We rent out robot cells to small factories and repair them ourselves.
We need a six-axis collaborative robot arm with a two-jaw gripper, to handle glassware at a bench beside people.

1. Volume: 4,000 arms a year.
2. It carries 5 kg, gripper included, at 850 mm from its first upright axis.
3. Each joint reaches 180°/s and can go a full turn each way from its middle.
4. It returns to a taught place within 0.1 mm.
5. Arm and gripper weigh no more than 25 kg, as our fitters lift them onto the pedestal.
6. It stands within our 200 mm square pedestal top, on four M8 screws on a 132 mm circle, driven from above, with two 8 mm dowels on the same circle.
7. Tools fit to ISO 9409-1-50-4-M6, and get 24 V from an eight-pin M8 socket.
8. Our cabinet supplies 48 V DC, an RS-485 pair and a stop line through one M12 M-coded cable. Normal work takes 200 W.
9. Protection is IP54, in rooms up to 40 °C.
10. It meets ISO 10218-1 and stops on touching a person, even after one electrical fault.
11. If power fails at rest, the hand sinks no more than 40 mm. An emergency stop at full speed must not break the drive.
12. The gripper holds our 0.4 kg glass vase, 61 mm across at the waist and 68 mm across 63 mm lower. It leaves no marks and keeps hold without power.
13. One fitter changes any joint on site within an hour, with hand tools.
14. The works cost, with gripper, should stay under €9,000.
15. The maker is a machining and assembly shop. It cannot cut precision gears or wind motors, and its assemblers have hand tools and a bench press.

**Design reasoning**

## What 5 kg at full stretch asks

The links are 425 and 392.2 mm long, and the tool face lies 99.6 mm from the last crossing of axes. With the tool pointing straight out, its face is 425 + 392.2 + 99.6 = 917 mm from the shoulder's axis, and slightly more from the upright one. The vase's centre lies 131 mm further. I size shoulder and elbow for that pose, and wrists 1 and 2 for their own worst ones.

The arm beyond the shoulder is estimated at 14 kg, centred 0.44 m out.

| Axis | Holding torque | Joint gives, rated / peak |
|---|---|---|
| Base | none from weight; it only accelerates | 134 / 150 Nm |
| Shoulder | 14 × 9.81 × 0.44 + 5 × 9.81 × 1.048 = 112 Nm | 134 / 150 Nm |
| Elbow | 5.9 × 9.81 × 0.32 + 5 × 9.81 × 0.623 = 49 Nm | 134 / 150 Nm |
| Wrist 1 | gripper 2.2, load 9.1, wrist about 2: 13.3 Nm | 14 / 28 Nm |
| Wrist 2 | about 10.5 Nm | 14 / 28 Nm |
| Wrist 3 | none with the load on its axis | 14 / 28 Nm |

## Two drives, used three times each

| Choice | Taken | Rejected | Why it loses |
|---|---|---|---|
| Reducer | strain wave unit | planetary, 3 arcmin of play | 917 mm × 0.00087 = 0.8 mm at the tool, against 0.1 |
| Drive sizes | large and small | the large one throughout | gears and motors alone add 3 × 1.55 = 4.7 kg: 26.6 kg in all |
| Wiring | harness that twists in a hollow joint | slip rings | endless turning isn't asked for, and six rings cost money |
| Housings | die-cast | milled from solid | too much machine time for 24,000 a year at this cost aim |
| Arm tubes | drawn aluminium | carbon fibre | aluminium is stiff enough and cheaper |
| Brake | dropped pin and slipping star | pin in a fixed star | nothing would limit the shock in the gear |

Gear units and frameless motors are bought, as the shop can make neither. Each gear unit brings its crossed roller output bearing. The circular spline is the output, which gives 101:1, so 180°/s needs 30 × 101 = 3,030 rpm. The shoulder's 112 Nm asks 112 / (101 × 0.78) = 1.4 Nm of a motor rated at 1.7, with 78 % efficiency. The tilting rating of the output bearings has yet to be confirmed with the supplier.

## Offset links

The forearm runs 131 mm beside the upper arm. Their tubes have radii of 37.5 and 43 mm, so 50 mm stays free between them when they cross.

The upper tube is 86 mm outside and 78 mm inside. Under 112 Nm along its whole 256 mm it bends by 0.48 mrad, which lowers the load by about 0.4 mm. Stress at its thinned ends is only about 6 MPa. Stiffness sets this size, not strength.

## Stopping without breaking the gear

A solenoid holds a pin clear of a four-armed star on the motor shaft. Without current, a spring drops the pin. The star then slips between two keyed friction washers:

- Large joint: 2 × 0.35 × 200 N × 16.6 mm × 101 = 234 Nm.
- Small joint: 2 × 0.35 × 50 N × 11.5 mm × 101 = 41 Nm.

Both exceed the drive's peak and stay below the gears' limits for rare shocks, 369 and 70 Nm. A coil takes 12² / 96 = 1.5 W, so six take 9 W.

The star may turn 90° before it meets the pin, which is 0.89° at the joint. With shoulder, elbow and wrist 1 all sinking, the hand drops 0.0156 × (1,048 + 623 + 231) = 30 mm.

## Seams that turn, and seams that open

Most seams are a spigot in a socket, with radial countersunk screws and a clocking pin under a rubber band. At a turning seam the band's lip presses a PTFE ring on the housing, so that only PTFE slides. Lip seals and O-rings close the gear.

The forearm meets wrist 1 with eight hexagon screws in keyholes. The wrist comes off after a 15° twist, with the screws still in it.

## Materials and processes

| Pieces | Material | Process, and what it asks |
|---|---|---|
| Joint housings, rear plates | aluminium A380 | die-cast; draft, and stock on the bored seats |
| Elbow adapter | aluminium A356 | gravity die-cast round a sand core, as straight cores can't leave the bend |
| Foot, tube ends, output flanges, tool end | aluminium 6061-T6 | turned, then drilled or milled; no casting tools |
| Arm tubes | aluminium 6061-T6 | sawn from drawn tube, ends bored |
| Motor shafts | alloy steel 42CrMo4 | turned, hardened, ground |
| Brake star; collar; pin | C45; sintered steel; 16MnCr5 | blanked; pressed; turned and ground |
| Caps | PC-ABS | moulded, parted along the sloping rim |
| Bands, finger pads | rubber NBR | pressed in moulds |
| Slide rings | PTFE | turned |
| Finger carriers | aluminium 6061-T6 | milled from flat bar |
| Fingers, fingertips | PA6-GF30 | moulded; fingers cored into bays, tips as cups |

## Boards and twisting wires

Each joint has a round board with its inverter, two encoder readers and two processors. The second processor measures motor current through its own shunts, so one failed sensor can't hide a collision. A wall on the rear plate leads the transistors' heat to the housing: 3 W × 2.9 K/W = 9 K in a large joint.

The stop line alone feeds solenoids and gate drivers. Opening it drops every pin and ends all torque from the joints' motors.

Power and bus run from board to board through each joint's cable tube, and the stop line goes with them as far as wrist 3. The harness is tied on both sides of the joint, at mid-travel, and has no sleeve, so each wire twists by itself. The base twists it by an estimated 1,900°/m, where its wire bears 2,000.

## A hand for the vase

The gripper is a bought servo unit with a holding brake. Each jaw carries two fingers, 63 mm apart in height, whose seats differ by 4.5 mm to follow the vase. Rubber V pads centre the glass. Even 50 N at each jaw, with friction of 0.3, carries 30 N against the vase's 3.9 N.

## Building and repairing it

1. Build each joint on the bench, set both encoder gaps by feeler, and run it in.
2. Bond the ends into the tubes, their pins in the keyways.
3. Stack the arm from the foot up, threading the wires along.
4. Plug in, tie each harness at mid-travel and close the caps.
5. Fit coupling, gripper and fingers.

To change a joint, the fitter opens the caps, frees plugs and ties, lifts the bands and undoes the seams. The 48 V housings are wider than the tubes, so their contacts must be pushed out first. Gear and brake come out of a joint without breaking a bond; a stator is bonded, so a failed motor means a new joint.

## Check against the brief

| Need | Verdict |
|---|---|
| 1 Volume | laid out for dies and moulds for the repeated pieces; the shop's hours for 4,000 arms must still be worked out |
| 2 5 kg at 850 mm | with the tool face at 917 mm, torque met by estimate at shoulder (112 of 134 Nm), elbow (49 of 134), wrist 1 (13.3 of 14) and wrist 2 (10.5 of 14); wrist 1 has little to spare, so the wrist must be weighed to confirm it; gear life, output bearings and force sensor to be tested |
| 3 180°/s | to be tested; lifting full load at that speed takes 112 × 3.14 = 352 W, so only for moments |
| 3 Full turn each way | missed at shoulder and elbow: joints allow 360°, and wires do by estimate, but the upper arm, hanging down, meets the 200 mm pedestal, and the wrist meets the base at an estimated 160° of elbow; in some poses wrist 1 or 2 also swings the gripper into the forearm. The controller must block all these poses, as glass could break beside people; this isn't set up yet, and is to be tested before release. The buyer must say whether the travel left will do, since a full turn needs the links laid out anew, such as with the shoulder further out, to clear the pedestal, and the forearm on the upper arm's outer side, which may add weight; the model doesn't have such a new layout yet |
| 4 0.1 mm | to be tested |
| 5 25 kg | met: 21.9 kg |
| 6 Pedestal | met: four 8.5 mm screw holes and two 8 mm dowel holes lie on the 132 mm circle, the foot is 149 mm across, and its socket ends 86.5 mm from the axis; the arm is turned aside to reach the screws |
| 7 Tool face, 24 V | face met: four M6 on 50 mm, 31.5 mm recess, 6 mm pin hole; supply of 1.5 A to be tested, the gripper takes 1.2 A |
| 8 Cable; 200 W | connections met: one M12 M-coded socket takes 48 V, bus pair, stop line and earth; power to be tested |
| 9 IP54, 40 °C | to be tested |
| 10 ISO 10218-1 | to be tested and assessed |
| 11 Sinking, hard stop | to be tested: 30 mm, plus what is lost while the pins fall |
| 12 Vase | grip force met; marks, and the brake's hold without power, to be tested; another shape needs other carriers |
| 13 One hour | to be tested; the 48 V contacts cost time, and if too much, plugs that pass the tubes are needed |
| 14 €9,000 | not costed, so all pieces must be priced before release; served by two shared drives, castings, aluminium tubes and plain wiring |
| 15 Maker | met: gears and motors are bought; castings, mouldings and populated boards come from outside too |

Three trade-offs remain:

- Held in their worst poses, shoulder, wrist 1 and wrist 2 exceed their gears' continuous ratings, estimated at 87 and 10 Nm. By estimate they stay below the average limits of 140 and 14, but constant work there shortens gear life. The buyer must give the work cycle, to work that life out; if it is too short, larger gears are needed.
- The brakes slip above the gears' repeated peaks, estimated at 204 and 36 Nm. Hard stops must stay rare; if the buyer expects many, the disc springs must be softer.
- The base wiring has little margin in twist, so its life needs a test; if it fails, each pole must become two thinner wires, as in the shoulder.

design.py (build123d, millimetres) builds the pieces and their assembly, and ends with product, the parts list, where each made piece names the folder of its shop programs. Its other words: bodies: what moves as one, the first standing still; joins: how the copies of a body hold; joints: a tree, each at 0 in the pose drawn; stops: copies that meet at the end of a range; couples: gears, screws, belts and cables; springs: their two ends; order: each copy with the way it comes from, and how far; show: about six seconds of the product at work; stands: false if it is held, hung or bolted down; mounted: what a wall, door or bench holds; yearly: how many are made in a year; spec: the ratings, loads, sizes and flows of such a product; drives: what moves each axis; tools: tool points with their payload; harnesses: wires and cables with their ends, holds and runs, cut to length; tolerances: datums, sizes and fits that matter, by piece. Part 1 of 4:

FILE: design.py
"""Six-axis collaborative arm, 5 kg at 850 mm, with a two-jaw gripper."""

import functools
import math
from collections import namedtuple
from types import SimpleNamespace as Sizes

from build123d import *


# ---- Axes and pose
SHOULDER_HEIGHT, UPPER_ARM, FOREARM = 162.5, 425, 392.2
SHOULDER_OFFSET, ELBOW_OFFSET = 138, 131
WRIST_1_OFFSET, WRIST_2_OFFSET, TOOL_OFFSET = 126.3, 99.7, 99.6
UPPER_ARM_LEAN, FOREARM_LEAN, WRIST_LEAN = 14.8, 52, 117.5  # from upright, toward -x
TRAVEL, SPEED, RATIO = 360, 180, 101

# ---- Shop sizes
PITCH = {2.5: 0.45, 3: 0.5, 4: 0.7, 6: 1, 8: 1, 12: 1.5}  # M8 and M12 are the sockets' fine threads
CLEARANCE = {2.5: 2.9, 3: 3.4, 4: 4.5, 6: 6.6}
CAP_HEAD = {2.5: 4.5, 3: 5.5, 4: 7, 6: 10}  # ISO 4762
SUNK_HEAD = {3: 5.5, 4: 8.4}  # ISO 14581
KEY = {2.5: 2, 3: 2.5, 4: 3, 6: 5}
WASHER = 0.5
M3_WASHER = (3.2, 7, WASHER)  # ISO 7089
DRILL_POINT = 118
LEAD_IN, EDGE = 0.5, 0.3
CLOSE, SLIP, RUNNING, BOND, PRESS = 0.01, 0.04, 0.06, 0.1, 0.04  # on the diameter: encoder seats, pilots, slides, bonded seats, press fits
PRELOAD = 0.1  # wave and disc springs are drawn so far into the faces that they press on
CAST_STOCK, DRAFT, CORE_DRAFT = 0.5, 1, 0.6

# ---- Seams: a spigot in a socket, held by radial screws and clocked by a pin, under a rubber band
SEAM_GAP, SEAM_PLAY, HEAD_SUNK = 1, 0.1, 0.25
PIN_D, PIN_LENGTH, PIN_PROUD, PIN_AT, NOTCH_WIDTH, NOTCH_DEPTH = 3, 6, 2.5, 2.5, 3.1, 4.6
TWELVE = [22.5 * k for k in range(16) if k % 4]
EIGHT = [22.5 + 45 * k for k in range(8)]
LARGE_SEAM = Sizes(outside=115, band=118, seat=112, bore=105, depth=11, wall=6.5, screw=4, length=10, angles=TWELVE)
ELBOW_SEAM = Sizes(outside=99, band=101, seat=95, bore=88, depth=11, wall=6.5, screw=4, length=10, angles=TWELVE)
SMALL_SEAM = Sizes(outside=75, band=76.6, seat=72, bore=66, depth=7, wall=5, screw=3, length=8, angles=EIGHT)
BAND_GRIP, BAND_LIP, BAND_BEAD, SLIDE_RING = 0.4, 0.4, (1.2, 0.35), 0.8
FIXED_SQUEEZE = 0.25  # of the bead, on the face across a fixed seam
V_LIP = Sizes(height=2, root=1.15, tip=0.8, lean=33, bend=0.75)  # of a turning seam: the PTFE ring bends it by 0.25 to 1.25 over all tolerances

# ---- Joints: z runs from the output to the cap, x out of the side port, from where the two axes cross
RIM_SLOPE = 25
BEARINGS = {"6801": Sizes(bore=12, inner_ring=14.9, d=21, width=5), "6803": Sizes(bore=17, inner_ring=19.9, d=26, width=5), "6805": Sizes(bore=25, inner_ring=28.8, d=37, width=7)}
LARGE = Sizes(
    name="Large", seam=LARGE_SEAM, barrel=116, blend=6, end=-64.5, rim=36, inside=108.4, web=6.3, floor=5, can=96,
    gear_d=110, gear_face=-66, gear_length=34, brim=3.3, outer_ring=22.5, spline_d=85, spline_width=10, pitch_d=62.6,  # size 25
    gear_screw=4, gear_screw_length=30, gear_circle=102, gear_angles=[30 * k for k in range(12)],
    flange_screw_length=12, flange_circle=77, flange_angles=[11.25 + 22.5 * k for k in range(16)], flange_floor=6,
    brim_ring=(88, 1.5), spline_ring=(66, 1.5), seal_d=32, end_seal_d=28, seal_width=4,
    shaft=25, shaft_bore=19, shaft_shoulder=28, cam_seat=23, shaft_tip=22, bearing="6805", hub=44,
    cam_press=0.05,  # the shaft's interference in the wave generator's H7 bore, which carries the torque of motor and brake
    tube=17, tube_bore=15, tube_bearing="6803",
    stator_d=90, stator_bore=62, stack=18, end_turns=(3, 5), winding_d=84, winding_bore=64, rotor_bore=30,
    rotor_overhang=(1, 0),  # beyond the stack, toward the gear and toward the rear plate's hub
    disc=(39.6, 25.5, 0.5), discs=2, disc_free=1.25, disc_fitted=0.7, disc_newtons=100,
    retainer=Sizes(side=20.5, corner=13.5, circle=47),
    washer_d=40, circlip=1.2, circlip_groove=23.9, pin_r=31, brake_angle=90, lead_angle=200, lead_slot=11,
    reader="iC-MU150", pole=1.5, encoder_ring=(19, 35), plate_d=105, notch_d=18,
    heat_wall=(4.5, 40), heat_r=42.5, heat_angle=270,  # under the row of six transistors
    post_r=49, posts={45: 25, 135: 15, 225: 15, 315: 25},  # cap screws: angle and length of the standoff under each
    # Sockets on the board: 48 V at the tube and at the port, bus and stop line likewise, motor, brake, fused 48 V for the wrist
    sockets={"J1": (38.5, 15, 0), "J2": (37.5, -14, 0), "J3": (25, 13, 0), "J4": (31, 0, 90), "J5": (-3.3, -23, 0), "J6": (-12, 35, 90), "J7": (23, 21, 0)},
    # Cap sections above the rim: far x and z, near x and z, half width
    cap=[(-56.4, 28, 57.6, 66.3, 56.8), (-54.9, 42, 56.9, 67.8, 55.8), (-52.5, 50, 55.1, 68.6, 53.7), (-48.4, 55.3, 52, 69.2, 50), (-42.3, 57.5, 47, 69.7, 44.5)],
)
SMALL = Sizes(
    name="Small", seam=SMALL_SEAM, barrel=76, blend=5, end=-48, rim=26, inside=69.4, web=5, floor=3.5, can=56,
    gear_d=70, gear_face=-50, gear_length=23.5, brim=2.4, outer_ring=15, spline_d=50, spline_width=6, pitch_d=35.6,  # size 14
    gear_screw=3, gear_screw_length=20, gear_circle=64, gear_angles=[45 * k for k in range(8)],
    flange_screw_length=8, flange_circle=44, flange_angles=[45 * k for k in range(8)], flange_floor=3,
    brim_ring=(53, 1.5), spline_ring=(37, 1), seal_d=22, end_seal_d=21, seal_width=3,
    shaft=17, shaft_bore=13, shaft_shoulder=19, cam_seat=15.5, shaft_tip=15, bearing="6803", hub=31,
    cam_press=0.04,
    tube=12, tube_bore=10, tube_bearing="6801",
    stator_d=50, stator_bore=30, stack=10, end_turns=(4, 4), winding_d=46, winding_bore=33, rotor_bore=20,
    rotor_overhang=(0.5, 0.5),
    disc=(27.7, 17.3, 0.35), discs=1, disc_free=0.9, disc_fitted=0.5, disc_newtons=50,
    retainer=Sizes(side=15, corner=8.5, circle=35),
    washer_d=28, circlip=1, circlip_groove=16.2, pin_r=25, brake_angle=120, lead_angle=215, lead_slot=8,
    reader="iC-MU", pole=1.28, encoder_ring=(15, 30), plate_d=67.4, notch_d=14,
    heat_wall=(3.5, 25), heat_r=27, heat_angle=256,
    post_r=30, posts={60: 15, 180: 10, 300: 15},
    sockets={"J1": (24.8, 11.5, 90), "J2": (23, -8.5, 0), "J3": (19, 10.5, 90), "J4": (19.5, 0.5, 90), "J5": (-18, -11.5, 125), "J6": (-21.5, 15, 55)},
    cap=[(-37.5, 24, 37.6, 48.3, 37.5), (-36.7, 37, 37.1, 51, 36.9), (-34.9, 43.5, 35.6, 52.8, 35.4), (-32.2, 47.5, 33.2, 54.3, 33), (-29, 49.2, 30.2, 55.2, 29.4)],
)
CAP_WALL, CAP_BEAD, CAP_SKIRT, CAP_FLOOR, CAP_NOTCH, CAP_BOSS = 2, 1.8, 1.2, 2.5, 7.3, 10.6
CAP_RIBS = Sizes(angles=[174.5, 185.5], rows=[(10, 38.8, 6.2), (34, 37.5, 5.2)])  # on the far side of a small cap: z, radius and width at the foot and the top
GASKET_GAP, GASKET, GASKET_WIDTH = 1.5, 2, 3  # the foam is squeezed by a third
PLATE, PLATE_SPIGOT, PLATE_LIP, BEARING_SPRING = 3, 2, 1.5, 1
RETAINER, RETAINER_NIP, RETAINER_PLAY, RING_LAP = 1.2, 0.15, 0.2, 1.5  # the rear bearing stands RETAINER_NIP proud of the recess, so that it is clamped
STANDOFF_AF, STANDOFF_STUD, BOARD_STANDOFF, BOARD = 5.5, 8, 25, 1.6
THERMAL_PAD, TIE_SLOT, TIE_BRIDGE = 2, (6, 1.6), 3

# Brake and encoders; heights are above the rear plate
STAR_FOOT, STAR, STAR_ARMS, STAR_ARM, FRICTION_WASHER, SHAFT_FLAT, WAVE_STRIP = 3.5, 2, 4, 4.5, 0.8, 0.7, 0.5
BRAKE_PIN_D, BRAKE_PIN_HEAD, SHANK_D, SHANK_LENGTH, BRAKE_STROKE = 12, 3.5, 6, 7.8, 3
BUSH_D, BUSH_LENGTH, BUSH_TOP, BUSH_BOSS = 10, 8, 3, 16
STUD_D, STUD_TOP, STUD_EYE, LINK_PIN, LINK_AT = 4, 7.5, 2, (1.5, 8), 5.5  # these heights and the plunger's are above the underside of the pin's head
PLUNGER_D, PLUNGER_BORE, PLUNGER_FOOT, PLUNGER_TOP = 8, 4.8, 3.9, 16.5
PIN_SPRING_D, PIN_SPRING_WIRE, PIN_SPRING_COILS, PIN_SPRING_FREE = 4, 0.3, 9, 15
SOLENOID_D, SOLENOID_FOOT, SOLENOID_LENGTH, SOLENOID_EAR, SOLENOID_SCREWS, POST_D = 16, 12.5, 12, 1.2, [(3, -10.5), (3, 10.5)], 5.8
COIL_OHMS, SOLENOID_PULL = 96, 1.8  # the pull in N: hot, at full stroke, on the 48 V pulse
HUB_FOOT, HUB_BOSS, HUB_WALL, HUB_SETTING, OUTPUT_HUB, MOUTH = 10.6, 5.7, 5, 0.5, 4.2, 1.5  # each hub can be set HUB_SETTING up or down
RING, RING_RIM, READER, READ_GAP, POLE_PAIRS, TRACK_PITCH = 1.5, 1, (5, 5, 0.9), 0.4, 32, 3.6
KEY_ANGLE = 160  # a key reaches the output hub's screw from here, over the low side of the rim
PIN_RAISED, PIN_SPRING_FITTED = BUSH_TOP + BRAKE_STROKE, PLUNGER_TOP - STUD_TOP

for size in (LARGE, SMALL):
    size.bearing_d, size.bearing_width, size.inner_ring = BEARINGS[size.bearing].d, BEARINGS[size.bearing].width, BEARINGS[size.bearing].inner_ring
    size.gear_seat = size.gear_face + size.gear_length
    size.can_floor = size.gear_seat + size.floor
    size.front_bearing = size.can_floor - size.bearing_width
    size.spring_seat = size.front_bearing - BEARING_SPRING
    size.seal_seat = size.spring_seat - LEAD_IN - size.seal_width
    size.hub_end = size.seal_seat - PLATE_LIP
    size.stator_seat = size.can_floor + 1 + size.end_turns[0]
    size.stack_top = size.stator_seat + size.stack
    size.rotor_foot, size.rotor_top = size.stator_seat - size.rotor_overhang[0], size.stack_top + size.rotor_overhang[1]
    size.can_top = size.stack_top + size.end_turns[1] + 0.5 + PLATE_SPIGOT
    size.deck = size.can_top + PLATE
    size.rear_bearing = size.deck - RETAINER - size.bearing_width
    size.plate_foot, size.recess_floor, size.bearing_opening = size.rear_bearing - PLATE_LIP, size.deck - RETAINER - RETAINER_NIP, size.bearing_d - 2 * RING_LAP
    size.retainer.angles = [size.brake_angle + a for a in (60, 180, 300)]
    size.star_z = size.deck + STAR_FOOT
    size.disc_levels = [size.star_z + STAR + FRICTION_WASHER + k * size.disc[2] for k in range(size.discs)]
    size.circlip_z = size.disc_levels[-1] + size.disc_fitted
    size.bearing_seat = size.bearing_d + SLIP / 2
    size.board_z = size.deck + BOARD_STANDOFF
    size.board_top = size.board_z + BOARD
    size.cam_shoulder = size.gear_face + size.spline_width + 5
    size.shaft_end = size.shaft - 1
    size.collar_z = size.end - SEAM_GAP
    size.flange_end = size.collar_z - size.seam.depth
    size.shaft_top = size.deck + HUB_FOOT + HUB_BOSS
    size.flat_r, size.flat_foot = size.shaft / 2 - SHAFT_FLAT, size.star_z - FRICTION_WASHER - 0.5
    size.motor_ring_z, size.output_ring_z = size.board_z - READER[2] - READ_GAP - RING, size.board_top + READER[2] + READ_GAP + RING  # their backs
    size.hub_r, size.tube_bearing_z = size.encoder_ring[1] / 2 + RING_RIM, size.shaft_top + HUB_SETTING
    size.tube_foot, size.tube_top = size.flange_end - 1.5, size.output_ring_z + OUTPUT_HUB - HUB_SETTING

# End faces of the side ports
LARGE_PORT = SHOULDER_OFFSET + LARGE.collar_z
WRIST_1_PORT = 45.5
WRIST_2_PORT = WRIST_1_OFFSET + SMALL.collar_z
WRIST_3_PORT = WRIST_2_OFFSET + SMALL.collar_z

# ---- Forearm-to-wrist seam: hexagon screws in keyholes, four a side
KEYHOLE_CIRCLE, KEYHOLE_D, KEYHOLE_TWIST = 62, 7.6, 15
KEYHOLE_ANGLES = [side + a for side in (90, 270) for a in (-45, -15, 15, 45)]
KEYHOLE_PLATE, KEYHOLE_PILOT, KEYHOLE_SPIGOT, KEYHOLE_NECK, KEYHOLE_BORE, WRIST_COLLAR = 2.5, 56, 6, 53, 44, 2

# ---- Foot
FOOT_D, FOOT_SKIRT, FOOT_NECK, FOOT_BLENDS = 149, 17, 80, (60, 25)
FOOT_TOP = SHOULDER_HEIGHT + LARGE.collar_z
BOLT_CIRCLE, BOLT_HOLE, BOLT_ANGLES, POCKET_FLOOR, POCKET_R, POCKET_FLARE = 132, 8.5, [45, 135, 225, 315], 26, 11, 62
POCKET_APEX = 58
FOOT_BORE, FOOT_DOWEL, COVER_D, COVER, COVER_RECESS, COVER_CIRCLE = 96, 8, 120, 1.5, 4.5, 106
COVER_GASKET, COVER_SQUEEZE = 1, 0.2
COVER_Z = COVER_RECESS - COVER_GASKET + COVER_SQUEEZE - COVER
SOCKET_ANGLE, SOCKET_HEIGHT, SOCKET_AF = 90, 13, 15
SOCKET_SEAT, SOCKET_SUNK, SOCKET_HEXAGON, SOCKET_NOSE, SOCKET_THREAD, SOCKET_STEM = 21, 2, 4, 10, 10, 25  # the nose is M12x1 to IEC 61076-2-111
EARTH_ANGLE, EARTH_R, EARTH_POCKET, EARTH_SEAT, EARTH_RING = 270, 53, 17, 12, 0.8
COVER_ANGLES = [20, 110, 200, 290]
TIE_BAR = Sizes(thick=2, width=8, r=51.5, angles=[35, 145], neck=(6, 8), head=(10, 3))  # the socket's leads are tied to the neck of its tongue
POCKET_INSET = 4  # from the earth screw or a screw of the tie bar to the middle of its pocket

# ---- Tubes and elbow
UPPER_TUBE, FORE_TUBE = Sizes(d=86, bore=78, flare=12), Sizes(d=75, bore=68, flare=11)
TUBE_LAP, TUBE_SKIM, SLEEVE_WALL, FLANGE_RIM = 28, 0.6, 4, 1.5
TUBE_PIN_AT, TUBE_PIN_PROUD, KEYWAY = 3, 1.4, Sizes(width=3.05, depth=2.2, length=5.5, corner=1)  # a pin in each end clocks it in the tube
ELBOW_PORT = 72.5
UPPER_TUBE.start = LARGE_PORT + UPPER_TUBE.flare
UPPER_TUBE.length = UPPER_ARM - 2 * UPPER_TUBE.start
FORE_TUBE.start = ELBOW_PORT + FORE_TUBE.flare
WRIST_SHOULDER = SMALL_SEAM.depth + SEAM_GAP + WRIST_COLLAR
FORE_TUBE.length = FOREARM - FORE_TUBE.start - WRIST_1_PORT - WRIST_SHOULDER
ELBOW_MOUTH = ELBOW_OFFSET + LARGE.collar_z
# Sections round the bend: outer x and z, inner x and z, half width; and the wall at each
ELBOW_ROWS = [(-57.5, -54.5, 57.5, -54.5, 57.5), (-56, -31, 57.8, -53, 57), (-44, 0, 58.3, -51.8, 55), (-21, 26, 59, -50.8, 53),
              (9, 42.5, 59.8, -50.1, 51), (38, 48.5, 60.7, -49.7, 49.8), (61.5, 49.5, 61.5, -49.5, 49.5)]
ELBOW_WALLS, ELBOW_STOCK = [6.5, 5.5, 5, 5, 5, 6, 7], 1.2

# ---- Tool end, in the frame of joint 6; the face is ISO 9409-1-50-4-M6
TOOL_CIRCLE, TOOL_RECESS, TOOL_RECESS_DEPTH, TOOL_PIN, TOOL_SPIGOT, TOOL_SPIGOT_LENGTH, TOOL_THREAD = 50, 31.5, 6.2, 6, 63, 6.5, 8.5
TOOL_FLOOR, SENSOR_TOP, SENSOR_FOOT, TOOL_HOUSING_END, TOOL_GAP = -75.5, -78.5, -87.5, -84.5, 0.8
SENSOR_D, SENSOR_CIRCLE, SENSOR_LEAD, SENSOR_LEAD_HOLE = 56, 42, (22, -9), 8
SENSOR_OUTLET = (24, -10)  # the leads leave the sensor outside its screws' counterbores
SENSOR_SCREW_ANGLES, TOOL_BOARD_D, TOOL_BOARD_Z = [45 * k for k in range(8)], 60, -71.5
LUGS = Sizes(circle=52, angles=[22.5, 157.5, 292.5], bore=45, slot=12, slot_r=26.5, margin=22.5)  # what three slots leave of a ledge carries the board
TOOL_TIE = Sizes(at=(-9.5, -2.2), pitch=6.6, slot=(4.5, 1.6))  # two slots in the board leave a tie bridge before the plugs
TOOL_SOCKET_Z, TOOL_SOCKET_FLAT, TOOL_SOCKET_SEAT, PLUG_HEIGHT, PLUG_LENGTH = -64, 37, 12, 12, 28
TOOL_SOCKETS = {"J1": (-25, -6.8, 90), "J4": (-25, 2.3, 90), "J2": (5, 0, 90), "J3": (1, -17.5, 90)}  # on the board: 48 V, bus, tool socket, sensor
TOOL_PINS, SENSOR_PINS = ["AI2", "AI3", "DI1", "DI0", "+24V", "DO1", "DO0", "GND"], ["+3V3", "GND", "FORCE_TX", "FORCE_RX"]

# ---- Gripper: z runs ahead from the tool face, x up
COUPLING_D, COUPLING, COUPLING_PILOT, COUPLING_SPIGOT = 64, 14, 20, 3
COUPLING_PIN = Sizes(length=20, head=6, land=1.8, play=0.02)  # captive between flange and gripper; its diamond head bears only across the radius
CASE_BACK, CASE_SHOULDER, CASE_FRONT, CASE_TOP, CASE_CORNER, CASE_EDGE = -6, 28, 64, 35, 5, 5
# Half sections of the case: x and y at the top, at both edges of the side, and at the bottom
CASE_NECK, CASE_WIDEST = [(CASE_TOP, 29), (-3, 50), (-17, 50), (-43, 36)], [(CASE_TOP, 48), (14, 59), (-27, 59), (-54, 50)]
CASE_COLLAR, CASE_SCREWS = COUPLING_D + 1, [(x, y) for x in (-25, 25) for y in (-8, 8)]
SHELL = Sizes(seam=-11, groove=0.8, seat=-27, side=53.5, z=40, scoop=13, screw=20)  # the case's two shells are screwed together from below
JAW, JAW_AT, JAW_RANGE, JAW_PROUD, JAW_SCREW_PITCH, RACK = (30, 16, 13), 16, (-3.5, 15.5), 3, 18, (6, 46, 5)
INLET_SIDE, INLET_Z = 32, 42
CARRIER, CARRIER_SPINE, CARRIER_FORK, FORK_PLAY, FORK_WALL, CARRIER_HEEL, CARRIER_CORNER = 20, (9, 34), 3, 0.15, 4, 4, 6
FINGER_LEVELS = [(19, 38), (-44, 42.5)]  # height and side distance of the upper and the lower finger
# A finger: x runs ahead, y outward from its seat on the carrier
FINGER_HEIGHT, FINGER_WALL, FINGER_ROUND, FINGER_ROOT = 18, 2.5, 1.5, (-6, 17)
FINGER_V, V_SLOPE, V_HALF = (60, -1.3), 20, 13  # the root of the V
V_END = FINGER_V[1] - V_HALF * math.tan(math.radians(V_SLOPE))
FINGER_RIBS, FINGER_RIB, BAY_CORNER, BAY_FLOOR = [31, 50, 70], 1.8, 1.8, 1.3  # cored from the inner side, under carrier and pad
PAD = Sizes(start=17, ramp=34, end=86, height=16, thick=4.5, floor=1.8, squeeze=0.3, screws=[40, 80], counterbore=6)
PAD_SEAT = [(PAD.start, 0), (PAD.ramp, V_END), (FINGER_V[0] - V_HALF, V_END), FINGER_V, (FINGER_V[0] + V_HALF, V_END), (PAD.end, V_END)]
PAD_SCREW = Sizes(d=2.9, length=9.5, head=5.5, pilot=2.4, boss=6, depth=15.5)  # pilot and boss
FINGER_SCREW_AT, FINGER_BOSS, FINGER_COUNTERBORE, FINGER_WASHER = 10.5, 16.6, 12.6, (4.3, 12, 1)  # the washer is ISO 7093
FINGER_SLEEVE = (4.3, 10, 10)  # takes the screw's preload off the plastic
# A fingertip: x runs along it from the finger's end face, y outward from that face's inner edge
KNUCKLE_AT, KNUCKLE_BEND, KNUCKLE_PIN, KNUCKLE_GIVE = (88, -8), 12, (5.5, 6.8), 8
TIP = Sizes(length=25, root=20, end=14)
TONGUE = Sizes(eye=7.2, neck=3.8, height=12.2, pin=3, play=0.25)
TIP_SPRING = Sizes(at=13, d=4, wire=0.6, coils=7, free=10.5, fitted=8, peg=2.2, peg_length=1.5, rib=2.4)  # 4 to 5.5 N at the tip
CARRIER_Z = CASE_FRONT + JAW_PROUD
FINGER_Z = CARRIER_Z + CARRIER_HEEL
VASE, VASE_WALL, VASE_FOOT = [(46, -121), (40.5, -82), (34.2, -44), (30.3, -6), (30.3, 19), (35.5, 54), (46, 92)], 2.5, 10

# ---- Frames
UP, BACK = Vector(0, 0, 1), Vector(0, 1, 0)
ALONG_UPPER, ALONG_FORE, ALONG_WRIST = (UP.rotate(Axis.Y, -lean) for lean in (UPPER_ARM_LEAN, FOREARM_LEAN, WRIST_LEAN))
J1 = Plane(UP * SHOULDER_HEIGHT, x_dir=-BACK, z_dir=UP)
J2 = Plane(J1.origin - BACK * SHOULDER_OFFSET, x_dir=ALONG_UPPER, z_dir=-BACK)
J3 = Plane(J2.origin + ALONG_UPPER * UPPER_ARM, x_dir=-ALONG_UPPER, z_dir=-BACK)
ELBOW = Plane(J3.origin + BACK * ELBOW_OFFSET, x_dir=ALONG_FORE, z_dir=BACK)
J4 = Plane(ELBOW.origin + ALONG_FORE * FOREARM, x_dir=-ALONG_FORE, z_dir=BACK)
J5 = Plane(J4.origin - BACK * WRIST_1_OFFSET, x_dir=BACK, z_dir=-ALONG_WRIST)
J6 = Plane(J5.origin + ALONG_WRIST * WRIST_2_OFFSET, x_dir=-ALONG_WRIST, z_dir=BACK)
TOOL = Plane(J6.origin, x_dir=UP, z_dir=BACK)
HAND = Plane(J6.origin - BACK * TOOL_OFFSET, x_dir=UP, z_dir=-BACK)


def port_face(reach):
    """The end of a side port: z out of the socket, x toward its notch."""
    return Plane((reach, 0, 0), x_dir=(0, 0, -1), z_dir=(1, 0, 0))


def within(frame, plane):
    return Plane(frame.location * plane.location)


FOOT_MOUTH, TOOL_MOUTH = Plane.XY.offset(FOOT_TOP), Plane.XY.offset(SMALL.collar_z)
ELBOW_MOUTHS = [(Plane((0, 0, -ELBOW_MOUTH), x_dir=(-1, 0, 0), z_dir=(0, 0, -1)), LARGE_SEAM), (port_face(ELBOW_PORT), ELBOW_SEAM)]
Seam = namedtuple("Seam", "mouth size body spigot")
SEAMS = [
    Seam(FOOT_MOUTH, LARGE_SEAM, "foot", "Large output flange-1"),
    Seam(within(J1, port_face(LARGE_PORT)), LARGE_SEAM, "turret", "Large output flange-2"),
    Seam(within(J2, port_face(LARGE_PORT)), LARGE_SEAM, "upper arm", "Upper tube end-1"),
    Seam(within(J3, port_face(LARGE_PORT)), LARGE_SEAM, "upper arm", "Upper tube end-2"),
    Seam(within(ELBOW, ELBOW_MOUTHS[0][0]), LARGE_SEAM, "forearm", "Large output flange-3"),
    Seam(within(ELBOW, ELBOW_MOUTHS[1][0]), ELBOW_SEAM, "forearm", "Forearm elbow end-1"),
    Seam(within(J5, port_face(WRIST_2_PORT)), SMALL_SEAM, "wrist link 1", "Small output flange-1"),
    Seam(within(J6, port_face(WRIST_3_PORT)), SMALL_SEAM, "wrist link 2", "Small output flange-2"),
    Seam(within(TOOL, TOOL_MOUTH), SMALL_SEAM, "tool", "Small output flange-3"),
]
KEYHOLE_SEAM = within(J4, port_face(WRIST_1_PORT))

# index counts all joints, n those of one size; case and driven are the bodies of housing and output flange
Drive = namedtuple("Drive", "name index n size frame output housing case driven")
JOINTS = [
    Drive(name, k + 1, k % 3 + 1, size, frame, Plane(frame.origin, SEAMS[seam].mouth.x_dir, frame.z_dir), housing, case, SEAMS[seam].body)
    for k, (name, size, frame, seam, housing, case) in enumerate([
        ("base", LARGE, J1, 0, "Large housing-1", "turret"),
        ("shoulder", LARGE, J2, 1, "Large housing-2", "upper arm"),
        ("elbow", LARGE, J3, 4, "Large housing-3", "upper arm"),
        ("wrist 1", SMALL, J4, 6, "Wrist 1 housing-1", "forearm"),
        ("wrist 2", SMALL, J5, 7, "Wrist 2 housing-1", "wrist link 1"),
        ("wrist 3", SMALL, J6, 8, "Wrist 3 housing-1", "wrist link 2"),
    ])
]


# ---- Features

Drilling = namedtuple("Drilling", "at along d depth tap thread sink ream", defaults=(0, 0, 0, 0))  # depth: of the full diameter


def polar(r, angle, z=0):
    return Vector(r * math.cos(math.radians(angle)), r * math.sin(math.radians(angle)), z)


def lean(height, angle=DRAFT):
    return height * math.tan(math.radians(angle))


def point_length(d):
    return d / 2 / math.tan(math.radians(DRILL_POINT / 2))


def tapped(at, along, size, thread):
    return Drilling(Vector(at), Vector(along), round(size - PITCH[size], 2), thread + 2 * PITCH[size], size, thread)


def reamed(at, along, d, depth):
    return Drilling(Vector(at), Vector(along), round(d - 0.2, 1), depth + 0.5, ream=d)


def corners(section):
    """Expands the corners (r, z, c) of a section: c above 0 is a chamfer, below 0 a radius. Gives (point, arc centre or None)."""
    points, out = [Vector(*p[:2]) for p in section], []
    for k, corner in enumerate(section):
        here, c = points[k], corner[2] if len(corner) > 2 else 0
        back, on = (points[k - 1] - here).normalized(), (points[(k + 1) % len(points)] - here).normalized()
        half = math.radians(back.get_angle(on)) / 2
        leg = c if c >= 0 else -c / math.tan(half)
        centre = here + (back + on).normalized() * (-c / math.sin(half)) if c < 0 else None
        out += [(here + back * leg, None), (here + on * leg, centre)] if c else [(here, None)]
    return out


def outline(section, plane=Plane.XY):
    path = corners(section)
    with BuildSketch(plane) as sketch:
        with BuildLine():
            for (a, _), (b, centre) in zip(path[-1:] + path, path):
                if centre is None:
                    Line(a, b)
                else:
                    ThreePointArc(a, centre + ((a + b) / 2 - centre).normalized() * (a - centre).length, b)
        make_face()
    return sketch.sketch


def turn(section, mode=Mode.ADD, about=Plane.XY):
    """Revolves a section (r, z) about a plane's normal."""
    side = Plane(about.origin, x_dir=-about.x_dir, z_dir=about.y_dir)
    revolve(outline(section, side), Axis(about.origin, about.z_dir), mode=mode)


def ring_section(bore, d, z0, z1, edge=0):
    return [(bore / 2, z0, edge), (d / 2, z0, edge), (d / 2, z1, edge), (bore / 2, z1, edge)]


def bore(d, mouth, floor, lead_in=LEAD_IN, about=Plane.XY):
    """A flat-bottomed bore with a chamfered mouth."""
    inward = math.copysign(lead_in, floor - mouth)
    chamfered = [(d / 2, mouth + inward), (d / 2 + lead_in, mouth)] if lead_in else [(d / 2, mouth)]
    turn([(0, floor), (d / 2, floor), *chamfered, (0, mouth)], Mode.SUBTRACT, about)


def drill(holes):
    tools = []
    for h in holes:
        r = (h.tap or h.ream or h.d) / 2
        full = h.thread or (h.depth - 0.5 if h.ream else h.depth)
        mouth = [(h.sink / 2 + 1, -1.3), (h.sink / 2 + 1, -1), (r, h.sink / 2 - r)] if h.sink else [(r, -0.01)]
        core = [(h.d / 2, full), (h.d / 2, h.depth)] if full < h.depth else []
        plane = Plane(h.at, z_dir=h.along)
        points = [(0, mouth[0][1]), *mouth, (r, full), *core, (0, h.depth + point_length(h.d))]
        section = Face(Wire.make_polygon([plane.from_local_coords((x, 0, z)) for x, z in points]))
        tools.append(Solid.revolve(section, 360, Axis(h.at, h.along)))
    add(tools, mode=Mode.SUBTRACT)


def oval(far_x, far_z, near_x, near_z, half):
    """An ellipse through two points of the middle plane, square to that plane."""
    far, near = Vector(far_x, 0, far_z), Vector(near_x, 0, near_z)
    with BuildSketch(Plane((far + near) / 2, x_dir=near - far, z_dir=(near - far).cross(BACK))) as sketch:
        Ellipse(max((near - far).length / 2, half), half)
    return sketch.sketch


def turned_piece(section, holes=()):
    with BuildPart() as piece:
        turn(section)
        if holes:
            drill(holes)
    return piece.part


def ring(bore_d, d, height, z=0):
    return turned_piece(ring_section(bore_d, d, z, z + height))


# ---- Seams

def radial(mouth, r, angle, z):
    """A place round a seam, and the way from there to its axis."""
    at = mouth.from_local_coords(polar(r, angle, z))
    return at, (mouth.from_local_coords((0, 0, z)) - at).normalized()


def socket_holes(mouth, seam):
    sink = SUNK_HEAD[seam.screw] + 2 * HEAD_SUNK
    return [Drilling(*radial(mouth, seam.seat / 2, a, -seam.depth / 2), CLEARANCE[seam.screw], (seam.seat - seam.bore) / 2 + 0.5, sink=sink) for a in seam.angles]


def spigot_holes(mouth, seam):
    screws = [tapped(*radial(mouth, seam.bore / 2, a, -seam.depth / 2), seam.screw, seam.wall + 1.5) for a in seam.angles]
    return [*screws, reamed(*radial(mouth, seam.bore / 2, 0, -PIN_AT), PIN_D - PRESS / 2, PIN_LENGTH - PIN_PROUD)]


def socket(mouth, seam, bored=True):
    """Band seat, bore, clocking notch and countersunk holes of a seam."""
    if bored:
        turn(ring_section(seam.seat, seam.outside + 6, -seam.depth, 2), Mode.SUBTRACT, mouth)
        bore(seam.outside, 2, 0, 0, mouth)
        bore(seam.bore, 0, -seam.depth - 1, about=mouth)
    with BuildSketch(Plane(mouth.origin, x_dir=mouth.z_dir, z_dir=mouth.x_dir).offset(seam.bore / 2 - 1)) as notch:
        Rectangle(2 * NOTCH_DEPTH, NOTCH_WIDTH)
    extrude(notch.sketch, (seam.seat - seam.bore) / 2 + 2, mode=Mode.SUBTRACT)
    drill(socket_holes(mouth, seam))


def band_body(seam, top):
    return [(seam.seat / 2 - BAND_GRIP, -seam.depth), (seam.band / 2, -seam.depth, -0.5), (seam.band / 2, top, -0.5)]


def band_section(seam):
    """With a bead, for a fixed seam."""
    lip, crest, (width, height) = seam.seat / 2 + BAND_LIP, SEAM_GAP + FIXED_SQUEEZE, BAND_BEAD
    top = crest - height
    return [*band_body(seam, top), (lip + width, top), (lip + width / 2, crest), (lip, top), (lip, 0), (seam.seat / 2 - BAND_GRIP, 0)]


LIP_CREST = SEAM_GAP - SLIDE_RING + V_LIP.bend
LIP_FOOT = LIP_CREST - V_LIP.height


def lipped_band_section(seam):
    """With a lip that leans outward like a V-ring's, for a turning seam. It is drawn unbent."""
    grip = seam.seat / 2 - BAND_GRIP
    tip = grip + lean(V_LIP.height, V_LIP.lean)
    return [*band_body(seam, LIP_FOOT), (grip + V_LIP.root, LIP_FOOT, -0.2), (tip + V_LIP.tip, LIP_CREST), (tip, LIP_CREST), (grip, LIP_FOOT)]


def make_large_band():
    return turned_piece(lipped_band_section(LARGE_SEAM))


def make_small_band():
    return turned_piece(lipped_band_section(SMALL_SEAM))


def make_upper_tube_band():
    return turned_piece(band_section(LARGE_SEAM))


def make_elbow_band():
    return turned_piece(band_section(ELBOW_SEAM))


def make_forearm_band():
    return turned_piece(band_section(SMALL_SEAM))


def slide_ring_section(s):
    """The band's lip presses it on the end of the housing, so that only PTFE slides."""
    return ring_section(s.gear_d - 0.8, s.barrel + 1.4, 0, SLIDE_RING)


def make_slide_ring(s):
    return turned_piece(slide_ring_section(s))


# ---- Housings

def rim_plane(s, above=0):
    return Plane((0, 0, s.rim + above), x_dir=Vector(1, 0, 0).rotate(Axis.Y, -RIM_SLOPE), z_dir=UP.rotate(Axis.Y, -RIM_SLOPE))


def housing_skin(s, reach):
    """Barrel and side port, blended, with stock on both end faces."""
    with BuildPart() as skin:
        Cylinder(s.barrel / 2, 2 * s.barrel, rotation=(0, 0, 180))
        with BuildSketch(port_face(0)):
            Circle(s.seam.outside / 2)
        extrude(amount=reach + s.barrel)
        fillet([e for e in skin.edges() if e.geom_type not in (GeomType.LINE, GeomType.CIRCLE)], s.blend)
        split(bisect_by=rim_plane(s), keep=Keep.BOTTOM)
        split(bisect_by=Plane.XY.offset(s.end - CAST_STOCK))
        split(bisect_by=port_face(reach + CAST_STOCK), keep=Keep.BOTTOM)
    return skin.part


def gear_core(s):
    mouth, seat, r = s.end - CAST_STOCK, s.gear_seat - CAST_STOCK, s.gear_d / 2 - 0.3
    return turned_piece([(0, mouth), (r, mouth), (r - lean(seat - mouth), seat, -0.8), (s.hub / 2 + 0.4, seat, -0.8), (s.hub / 2, s.hub_end, -0.8), (0, s.hub_end)])


def barrel_room(s):
    """The drafted wall round the motor can, from the web up past the rim."""
    web = s.gear_seat + s.web
    return [(s.inside / 2, web), (s.inside / 2 + lean(s.barrel - web), s.barrel), (0, s.barrel)]


def motor_core(s):
    top, web, (foot, *wall) = s.can_top + CAST_STOCK, s.gear_seat + s.web, barrel_room(s)
    seal, bearing, winding, stator = s.seal_d / 2 - CAST_STOCK, s.bearing_d / 2 - CAST_STOCK, s.winding_d / 2 + 0.7, s.stator_d / 2 - 0.3
    with BuildPart() as core:
        turn([(0, s.hub_end), (s.shaft / 2 + 0.8, s.hub_end), (s.shaft / 2 + 1, s.seal_seat + CAST_STOCK), (seal - 0.2, s.seal_seat + CAST_STOCK),
              (seal, s.spring_seat + CAST_STOCK), (bearing - 0.2, s.spring_seat + CAST_STOCK), (bearing, s.can_floor), (winding - 0.2, s.can_floor, -0.8),
              (winding, s.stator_seat + CAST_STOCK), (stator - lean(top - s.stator_seat), s.stator_seat + CAST_STOCK), (stator, top),
              (s.can / 2, top), (s.can / 2 + lean(top - web), web, -0.8), (*foot, -0.8), *wall])
        with BuildSketch(Plane.XY.offset(web - 1)):  # ribs from can to wall, which carry the standoffs
            with PolarLocations(s.can / 2 + 5, len(s.posts), min(s.posts)):
                Rectangle(12, 7)
        extrude(amount=top - web + 1, taper=DRAFT, mode=Mode.SUBTRACT)
        with BuildSketch(Plane.XY.offset(top + 1)):  # slot for the motor leads
            with PolarLocations(s.stator_d / 2 + 1.5, 1, s.lead_angle):
                Rectangle(8, s.lead_slot + 1)
        extrude(amount=s.stack_top - top - 1, taper=3 * DRAFT)
        if s.pin_r + BUSH_D / 2 > stator:
            with BuildSketch(Plane.XY.offset(top + 1)):  # notch for the end of the brake bush
                with PolarLocations(s.stator_d / 2 + 1.5, 1, s.brake_angle):
                    Rectangle(8, BUSH_D + 2)
            extrude(amount=-PLATE_SPIGOT - CAST_STOCK - 1.5, taper=3 * DRAFT)
    return core.part


def port_core(s, reach, bosses=False):
    mouth, web = port_face(reach + CAST_STOCK), s.gear_seat + s.web
    with BuildPart() as core:
        with BuildSketch(mouth):
            Circle(s.seam.bore / 2 - 0.3)
        extrude(amount=-reach, taper=DRAFT)
        if bosses:
            for angle in [0, *KEYHOLE_ANGLES]:
                axis = Plane(mouth.from_local_coords(polar(KEYHOLE_CIRCLE / 2 + 0.5, angle)), mouth.x_dir.rotate(Axis.X, angle + 180), mouth.z_dir)
                turn([(0, 1), (4, 1), (4 + lean(reach), -reach), (0, -reach)], Mode.SUBTRACT, axis)
        turn(ring_section(0, s.barrel, -s.barrel, web + 1), Mode.SUBTRACT)
        turn([(0, web), *barrel_room(s)], Mode.SUBTRACT)
    return core.part


def gear_holes(s):
    return [tapped(polar(s.gear_circle / 2, a, s.gear_seat), UP, s.gear_screw, s.gear_screw_length - s.outer_ring + 1.2) for a in s.gear_angles]


def post_holes(s):
    return [tapped(polar(s.post_r, a, s.can_top), -UP, 3, STANDOFF_STUD - PLATE + 1.5) for a in s.posts]


def keyhole_screw_holes():
    mouth = port_face(WRIST_1_PORT)
    return [tapped(mouth.from_local_coords(polar(KEYHOLE_CIRCLE / 2, a)), -mouth.z_dir, 3, 8) for a in KEYHOLE_ANGLES]


def alignment_hole():
    return tapped(*radial(port_face(WRIST_1_PORT), SMALL_SEAM.outside / 2 + 0.5, 0, -KEYHOLE_SPIGOT / 2), 3, 11.5)


def housing(s, reach, keyholes=False):
    """A die-cast T with a web and a motor can inside, bored from all three ends."""
    with BuildPart() as piece:
        add(housing_skin(s, reach))
        for core in (gear_core(s), motor_core(s), port_core(s, reach, keyholes)):
            add(core, mode=Mode.SUBTRACT)
        split(bisect_by=Plane.XY.offset(s.end))
        relief, pocket = s.hub / 2 + 1.5, s.gear_d / 2
        turn([(relief, s.end), (pocket + LEAD_IN, s.end), (pocket, s.end + LEAD_IN), (pocket, s.gear_seat), (relief, s.gear_seat)], Mode.SUBTRACT)
        bore(s.plate_d + 1, s.can_top + 1, s.can_top, 0)
        bore(s.stator_d, s.can_top, s.stator_seat)
        bore(s.bearing_seat, s.can_floor, s.spring_seat)
        bore(s.seal_d, s.spring_seat, s.seal_seat, EDGE)
        drill(gear_holes(s) + post_holes(s))
        if keyholes:
            split(bisect_by=port_face(reach), keep=Keep.BOTTOM)
            bore(KEYHOLE_PILOT, 0, -KEYHOLE_SPIGOT - 0.5, about=port_face(reach))
            drill([*keyhole_screw_holes(), alignment_hole()])
        else:
            socket(port_face(reach), s.seam)
    return piece.part


def make_large_housing():
    return housing(LARGE, LARGE_PORT)


def make_wrist_1_housing():
    return housing(SMALL, WRIST_1_PORT, keyholes=True)


def make_wrist_2_housing():
    return housing(SMALL, WRIST_2_PORT)


def make_wrist_3_housing():
    return housing(SMALL, WRIST_3_PORT)


# ---- Caps

def rim_oval(s, wider, above):
    r = s.barrel / 2 + wider
    return oval(-r, s.rim + above - lean(r, RIM_SLOPE), r, s.rim + above + lean(r, RIM_SLOPE), r)


def cap_slot(s, angle, z, width):
    """From a cap screw out through the wall."""
    with BuildSketch(Plane.XY.offset(z)) as sketch:
        with PolarLocations(s.post_r + 8, 1, angle):
            SlotCenterToCenter(16, width)
    return sketch.sketch


def cap_rib_section(angle, z, r, width):
    with BuildSketch(Plane.XY.offset(z)) as sketch:
        with PolarLocations(r - 1, 1, angle):
            Rectangle(2, width)
    return sketch.sketch


def cap_outside(s):
    with BuildPart() as cap:
        loft([rim_oval(s, 0.1, CAP_WALL), *(oval(*row) for row in s.cap)])
        loft([rim_oval(s, CAP_BEAD, -CAP_SKIRT), rim_oval(s, CAP_BEAD - 0.2, 2.2), rim_oval(s, -1.2, 3.6)], ruled=True)
        for angle in CAP_RIBS.angles if s is SMALL else []:
            loft([cap_rib_section(angle, *row) for row in CAP_RIBS.rows])
        for angle, standoff in s.posts.items():
            seat = s.board_top + standoff + CAP_FLOOR
            loft([cap_slot(s, angle, seat, CAP_NOTCH), cap_slot(s, angle, seat + 15, CAP_NOTCH + 1)], mode=Mode.SUBTRACT)
    return cap.part


def cap_room(s):
    w = CAP_WALL
    with BuildPart() as room:
        loft([rim_oval(s, 0.1 - w, 0), *(oval(fx + w, fz - w, nx - w, nz - w, half - w) for fx, fz, nx, nz, half in s.cap)])
        for angle, standoff in s.posts.items():
            foot = s.board_top + standoff
            loft([cap_slot(s, angle, foot, CAP_BOSS), cap_slot(s, angle, foot + 15, CAP_BOSS + 1)], mode=Mode.SUBTRACT)
            with Locations(polar(s.post_r, angle, foot + CAP_FLOOR / 2)):
                Cylinder(CLEARANCE[3] / 2, CAP_FLOOR)
        loft([rim_oval(s, 0.6, -CAP_SKIRT), rim_oval(s, 0.4, GASKET_GAP)], ruled=True)
    return room.part


def make_cap(s):
    with BuildPart() as cap:
        add(cap_outside(s))
        add(cap_room(s), mode=Mode.SUBTRACT)
    return cap.part


def make_cap_gasket(s):
    outer, stretch = s.barrel / 2 - 0.1, 1 / math.cos(math.radians(RIM_SLOPE))
    with BuildPart() as gasket:
        with BuildSketch():
            Ellipse(outer * stretch, outer)
            Ellipse((outer - GASKET_WIDTH) * stretch, outer - GASKET_WIDTH, mode=Mode.SUBTRACT)
        extrude(amount=GASKET / 2, both=True)
    return gasket.part


# ---- Strain wave unit with crossed roller bearing, bought, drawn without teeth and rollers

def o_ring_groove(size, face, way):
    (d, cord), r = size, sum(size) / 2
    turn([(r - 0.68 * cord, face), (r + 0.68 * cord, face), (r + 0.68 * cord, face + way * 0.78 * cord), (r - 0.68 * cord, face + way * 0.78 * cord)], Mode.SUBTRACT)


def raceway(s, play):
    r, middle, half = s.spline_d / 2 + 0.5 + play, s.gear_seat - (s.brim + s.outer_ring) / 2, s.brim
    return [(r, s.gear_seat - s.outer_ring), (r, middle - half), (r + half, middle), (r, middle + half), (r, s.gear_seat - s.brim - 0.6)]


def gear_through_holes(s):
    return [Drilling(polar(s.gear_circle / 2, a, s.gear_seat), -UP, CLEARANCE[s.gear_screw], s.outer_ring + 1) for a in s.gear_angles]


def make_flexspline(s):
    r, cup, under, mouth = (s.gear_d - SLIP) / 2, s.pitch_d / 2, s.gear_seat - s.brim, s.gear_face + 1
    with BuildPart() as hat:
        turn([(cup - 0.5, mouth), (cup, mouth), (cup, under), (r, under), (r, s.gear_seat, EDGE), (s.spline_d / 2 - 0.5, s.gear_seat),
              (s.spline_d / 2 - 0.5, under + 0.5), (cup - 0.5, under + 0.5)])
        o_ring_groove(s.brim_ring, s.gear_seat, -1)
        drill(gear_through_holes(s))
    return hat.part


def make_roller_outer_ring(s):
    race, r, top = raceway(s, 0.03), (s.gear_d - SLIP) / 2, s.gear_seat - s.brim
    return turned_piece([*race[:-1], (race[0][0], top), (r, top), (r, race[0][1], EDGE)], gear_through_holes(s))


def make_roller_inner_ring(s):
    race, r, foot = raceway(s, 0), s.pitch_d / 2 + 1.2, s.gear_face + s.spline_width
    return turned_piece([(r, foot), (race[0][0], foot), *race[1:], (r, race[-1][1])])


def make_circular_spline(s):
    with BuildPart() as spline:
        turn(ring_section(s.pitch_d + 0.1, s.spline_d - SLIP, s.gear_face, s.gear_face + s.spline_width))
        o_ring_groove(s.spline_ring, s.gear_face, 1)
        drill([Drilling(polar(s.flange_circle / 2, a, s.gear_face), UP, s.gear_screw, s.spline_width + 1) for a in s.flange_angles])
    return spline.part

def make_wave_generator(s):
    r, hub, foot, top = s.pitch_d / 2 - 0.55, s.cam_seat / 2, s.gear_face + 1, s.gear_face + s.spline_width + 1
    return turned_piece([(hub, foot), (r, foot), (r, top), (hub + 3, top), (hub + 3, s.cam_shoulder), (hub, s.cam_shoulder)])


# ---- Output flange, cable tube, motor

def output_flange_section(s):
    spigot, collar, top, nose = (s.seam.bore - SEAM_PLAY) / 2, s.gear_d / 2 - 0.5, s.gear_face + 4, s.tube_foot - MOUTH
    seal_floor, tube = s.gear_face - s.seal_width, (s.tube + SLIP / 2) / 2
    return [(s.tube_bore / 2, nose, 0.2 - MOUTH), (s.tube / 2 + 3, nose, LEAD_IN), (s.tube / 2 + 3, s.flange_end), (spigot, s.flange_end, LEAD_IN), (spigot, s.collar_z),
            (collar, s.collar_z), (collar, top, LEAD_IN), (s.spline_d / 2, top, LEAD_IN), (s.spline_d / 2, s.gear_face), (s.end_seal_d / 2, s.gear_face, EDGE),
            (s.end_seal_d / 2, seal_floor), (tube, seal_floor, EDGE), (tube, s.tube_foot), (s.tube_bore / 2, s.tube_foot)]


def flange_holes(s):
    return [Drilling(polar(s.flange_circle / 2, a, s.flange_end), UP, CLEARANCE[s.gear_screw], s.gear_face - s.flange_end + 0.5) for a in s.flange_angles]


def make_output_flange(s):
    with BuildPart() as flange:
        turn(output_flange_section(s))
        with BuildSketch(Plane.XY.offset(s.flange_end)):
            with Locations([polar(s.flange_circle / 2, a) for a in s.flange_angles]):
                Circle((CAP_HEAD[s.gear_screw] + 1) / 2)
        extrude(amount=s.gear_face - s.flange_floor - s.flange_end, mode=Mode.SUBTRACT)
        drill(flange_holes(s) + spigot_holes(Plane.XY.offset(s.collar_z), s.seam))
    return flange.part


def cable_tube_section(s, stock=0):
    """Bonded in the output flange; its other end runs in a bearing in the motor's encoder hub."""
    r, inside = (s.tube - CLOSE) / 2 + stock, s.tube_bore / 2
    return [(inside, s.tube_foot), (r, s.tube_foot, EDGE + stock), (r, s.tube_top, EDGE + stock), (inside, s.tube_top)]


def make_cable_tube(s):
    return turned_piece(cable_tube_section(s))


def make_stator(s):
    low, high, r = s.stator_seat - s.end_turns[0], s.stack_top + s.end_turns[1], (s.stator_d - BOND / 2) / 2
    inner, outer, tooth = s.winding_bore / 2, s.winding_d / 2, s.stator_bore / 2
    return turned_piece([(inner, low, -1.5), (outer, low, -1.5), (outer, s.stator_seat), (r, s.stator_seat), (r, s.stack_top), (outer, s.stack_top),
                         (outer, high, -1.5), (inner, high, -1.5), (inner, s.stack_top), (tooth, s.stack_top), (tooth, s.stator_seat), (inner, s.stator_seat)])


def make_rotor(s):
    return turned_piece(ring_section(s.rotor_bore, s.stator_bore - 1, s.rotor_foot, s.rotor_top, EDGE))


def ball_track(b, play):
    r, middle, half = b.inner_ring / 2 + play, b.width / 2, b.width / 5
    return [(r, 0), (r, middle - half), (r - half / 2, middle), (r, middle + half), (r, b.width)]


def make_bearing_inner_ring(number):
    b = BEARINGS[number]
    return turned_piece([(b.bore / 2, 0, EDGE), *ball_track(b, 0), (b.bore / 2, b.width, EDGE)])


def make_bearing_outer_ring(number):
    # Balls, cage and shields are drawn as part of this ring
    b = BEARINGS[number]
    return turned_piece([(b.d / 2, 0, EDGE), (b.d / 2, b.width, EDGE), *ball_track(b, 0.03)[::-1]])


def shaft_seats(s):
    """The ground diameters, from the gear end: (d, from, to). They rise in steps, so that nothing is pressed over a seal's track."""
    cam, front, hub = s.gear_face + 0.5, s.front_bearing - EDGE, s.deck + HUB_FOOT - HUB_SETTING
    return [(s.shaft_tip, s.gear_face - s.seal_width + 0.5, cam), (s.cam_seat + s.cam_press, cam, s.cam_shoulder), (s.shaft_end, s.cam_shoulder, front),
            (s.shaft + PRESS / 4, front, s.can_floor), (s.rotor_bore - BOND / 2, s.rotor_foot, s.rotor_top),
            (s.shaft + PRESS / 4, s.rear_bearing, hub), (s.shaft_end - CLOSE, hub, s.shaft_top)]


def motor_shaft_section(s, stock=0):
    tip, cam, track, front, rotor, rear, hub = [(d / 2 + stock, a, b) for d, a, b in shaft_seats(s)]
    shoulder, collar, inside = s.shaft_shoulder / 2, s.rotor_bore / 2 + 1.2, s.shaft_bore / 2
    return [(inside, tip[1]), (tip[0], tip[1], EDGE + stock), (tip[0], tip[2] - 0.4), (cam[0], cam[1] + 0.4), (cam[0], cam[2]), (track[0], track[1]),
            (track[0], track[2] - 0.2), (front[0], front[1] + EDGE), (front[0], front[2]), (shoulder, front[2]),
            (shoulder, rotor[1] - 2), (collar, rotor[1] - 2), (collar, rotor[1]), (rotor[0], rotor[1]), (rotor[0], rotor[2], 0.1 + stock), (shoulder, rotor[2]),
            (shoulder, rear[1]), (rear[0], rear[1]), (rear[0], rear[2], 0.1 + stock), (hub[0], hub[1]), (hub[0], hub[2], EDGE + stock), (inside, hub[2])]


def make_motor_shaft(s):
    with BuildPart() as shaft:
        turn(motor_shaft_section(s))
        turn(ring_section(s.circlip_groove, s.shaft + 1, s.circlip_z - 0.1, s.circlip_z + s.circlip), Mode.SUBTRACT)  # DIN 471 groove
        with BuildSketch(Plane.XY.offset(s.flat_foot)):  # two flats drive the friction washers
            with PolarLocations(s.flat_r + 1, 2):
                Rectangle(2, s.shaft)
        extrude(amount=s.shaft_top - s.flat_foot, mode=Mode.SUBTRACT)
    return shaft.part


# ---- Rear plate and brake
# The rear bearing locates the shaft both ways, and takes the wave generator's thrust (120 N at a large joint's peak): its outer ring is clamped
# between the plate's shoulder and the retainer. The front bearing floats on the wave spring, which preloads both.
# The brakes stand released, as under power. A dropped pin stops the star, which then slips between its two keyed friction washers:
# 2 x 0.35 x 200 N x 16.6 mm x 101 = 234 Nm at a large joint (drive 150, gear 369), 2 x 0.35 x 50 N x 11.5 mm x 101 = 41 Nm at a small one (28, 70).
# At full speed the large star's own 0.23 J strikes with about 3 kN: 110 MPa of shear and 290 of bending in the pin's shank.
# The hardened bush alone guides the pin; the plunger lifts it by a loose link, with 0.4 of float all round.
# The 12 V coil is over-excited: 48 V for 0.1 s pulls with 1.8 N when hot, against 0.62 N of spring and weight, after the motor has backed the star off the pin.
# Chopped to a quarter, it then holds with 2.1 N against 1.17 N.

def by_brake(s, x=0, y=0, z=0):
    """A place beside the brake pin: x outward, z above the rear plate."""
    return Vector(s.pin_r + x, y, s.deck + z).rotate(Axis.Z, s.brake_angle)


def plate_core(s):
    """The cast seat of the rear bearing."""
    seat, floor = s.bearing_d / 2 - CAST_STOCK, s.rear_bearing + CAST_STOCK
    return turned_piece([(0, floor), (seat - 0.4, floor, -0.8), (seat, s.deck), (0, s.deck)])


def rear_plate_casting(s):
    rim, spigot, hub = s.plate_d / 2, s.stator_d / 2 + CAST_STOCK, s.hub / 2
    under, low = s.can_top - CAST_STOCK, s.can_top - PLATE_SPIGOT
    with BuildPart() as plate:
        turn([(0, s.deck), (rim, s.deck), (rim - 0.2, under), (spigot + 0.1, under), (spigot, low), (hub + 0.2, low, -0.8), (hub, s.plate_foot), (0, s.plate_foot)])
        add(plate_core(s), mode=Mode.SUBTRACT)
        with Locations([polar(rim + 0.5, a, s.deck - 3) for a in (0, s.lead_angle)]):  # ways for the harness and the motor leads
            Cone(s.notch_d / 2 + 0.3, s.notch_d / 2, 6, mode=Mode.SUBTRACT)
        with Locations([by_brake(s, x, y, SOLENOID_FOOT / 2) for x, y in SOLENOID_SCREWS]):
            Cone(POST_D / 2 + 0.4, POST_D / 2, SOLENOID_FOOT)
        with Locations(by_brake(s, z=BUSH_TOP / 2)):
            Cone(BUSH_BOSS / 2 + 0.2, BUSH_BOSS / 2, BUSH_TOP)
        with BuildSketch(Plane.XY.offset(s.deck)):  # takes the inverter's heat to the housing: 3 W through 2.9 K/W in a large joint
            with PolarLocations(s.heat_r, 1, s.heat_angle):
                RectangleRounded(s.heat_wall[0] + 1, s.heat_wall[1] + 1, 1.5)
        extrude(amount=BOARD_STANDOFF - 0.75 * THERMAL_PAD, taper=1.2 * DRAFT)
    return plate.part


def rear_plate_holes(s):
    return [*(Drilling(polar(s.post_r, a, s.deck), -UP, CLEARANCE[3], PLATE + 0.5) for a in s.posts),
            *(tapped(by_brake(s, x, y, SOLENOID_FOOT), -UP, 2.5, 5.8) for x, y in SOLENOID_SCREWS),
            *(tapped(polar(s.retainer.circle / 2, a, s.recess_floor), -UP, 2.5, PLATE + PLATE_SPIGOT) for a in s.retainer.angles),
            reamed(by_brake(s, z=BUSH_TOP), -UP, BUSH_D - PRESS / 2, BUSH_LENGTH + 0.5)]


def retainer_outline(s, wider=0):
    """A rounded triangle, with a side toward the brake."""
    return [(*list(polar(2 * (s.retainer.side + wider), a))[:2], -s.retainer.corner - wider) for a in s.retainer.angles]


def make_bearing_retainer(s):
    with BuildPart() as retainer:
        extrude(outline(retainer_outline(s)), RETAINER, dir=UP)
        Hole(s.bearing_opening / 2)
        with Locations([polar(s.retainer.circle / 2, a) for a in s.retainer.angles]):
            Hole(CLEARANCE[2.5] / 2)
    return retainer.part


def make_rear_plate(s):
    spigot, low = (s.stator_d - SLIP) / 2, s.can_top - PLATE_SPIGOT
    with BuildPart() as plate:
        add(rear_plate_casting(s))
        turn([(spigot - EDGE, low), (s.plate_d, low), (s.plate_d, s.can_top), (spigot, s.can_top), (spigot, low + EDGE)], Mode.SUBTRACT)
        extrude(outline(retainer_outline(s, RETAINER_PLAY), Plane.XY.offset(s.recess_floor)), s.deck - s.recess_floor, dir=UP, mode=Mode.SUBTRACT)
        bore(s.bearing_seat, s.recess_floor, s.rear_bearing, EDGE)
        bore(s.bearing_opening, s.rear_bearing, s.plate_foot, 0)
        drill(rear_plate_holes(s))
    return plate.part


def brake_collar_section(s):
    r, foot, top = (s.shaft + BOND) / 2, s.rear_bearing + s.bearing_width, s.star_z - FRICTION_WASHER
    return [(r, foot), (s.inner_ring / 2, foot), (s.inner_ring / 2, top - 2), (s.washer_d / 2, top - 2), (s.washer_d / 2, top), (r, top)]


def make_brake_collar(s):
    return turned_piece(brake_collar_section(s))


def make_friction_washer(s):
    with BuildPart() as washer:
        with BuildSketch():
            Circle(s.washer_d / 2)
        extrude(amount=FRICTION_WASHER)
        with BuildSketch():
            Circle((s.shaft + BOND) / 2)
            Rectangle(2 * s.flat_r + RUNNING, s.washer_d, mode=Mode.INTERSECT)
        extrude(amount=FRICTION_WASHER, mode=Mode.SUBTRACT)
    return washer.part


def star_outline(s):
    tip, root, points = s.pin_r - SHANK_D / 2 - 0.5, s.washer_d / 2 + 0.5, []
    for k in range(STAR_ARMS):
        for x, y in ((root, -STAR_ARM), (tip, -STAR_ARM / 2), (tip, STAR_ARM / 2), (root, STAR_ARM)):
            corner = Vector(x, y).rotate(Axis.Z, 360 * k / STAR_ARMS)
            points.append((corner.X, corner.Y, -1))
    return points


def make_brake_star(s):
    with BuildPart() as star:
        extrude(outline(star_outline(s)), STAR, dir=UP)
        Hole((s.shaft + 0.2) / 2)
    return star.part


def brake_pin_section(stock=0):
    shank, r, stud = (SHANK_D - SLIP) / 2 + stock, BRAKE_PIN_D / 2, STUD_D / 2
    return [(0, -SHANK_LENGTH), (shank, -SHANK_LENGTH, EDGE + stock), (shank, 0, -0.4), (r, 0, EDGE), (r, BRAKE_PIN_HEAD, EDGE), (stud, BRAKE_PIN_HEAD, -0.3),
            (stud, STUD_TOP, 0.15), (0, STUD_TOP)]


def stud_eye():
    return Drilling(Vector(STUD_D / 2, 0, LINK_AT - (STUD_EYE - LINK_PIN[0]) / 2), Vector(-1, 0, 0), STUD_EYE, STUD_D + 0.2)


def make_brake_pin():
    return turned_piece(brake_pin_section(), [stud_eye()])


def make_brake_bush():
    return turned_piece(ring_section(SHANK_D, BUSH_D, -BUSH_LENGTH, 0, LEAD_IN))


def make_pin_spring():
    return ring(PIN_SPRING_D - 2 * PIN_SPRING_WIRE, PIN_SPRING_D, PIN_SPRING_FITTED)


def make_solenoid():
    with BuildPart() as coil:
        with BuildSketch():
            for screw in SOLENOID_SCREWS:
                SlotCenterPoint(Vector(screw) / 2, screw, POST_D)
            with Locations(SOLENOID_SCREWS):
                Circle(CLEARANCE[2.5] / 2, mode=Mode.SUBTRACT)
        extrude(amount=SOLENOID_EAR)
        turn([(0, 0), (SOLENOID_D / 2, 0), (SOLENOID_D / 2, SOLENOID_LENGTH, LEAD_IN), (0, SOLENOID_LENGTH)])
        bore(PLUNGER_D + RUNNING, 0, PIN_RAISED + PLUNGER_TOP - SOLENOID_FOOT, EDGE)
    return coil.part


def make_plunger():
    eye = Drilling(Vector(PLUNGER_D / 2, 0, LINK_AT), Vector(-1, 0, 0), LINK_PIN[0] - PRESS / 4, PLUNGER_D + 0.2)
    return turned_piece(ring_section(PLUNGER_BORE, PLUNGER_D, PLUNGER_FOOT, PLUNGER_TOP, 0.2), [eye])
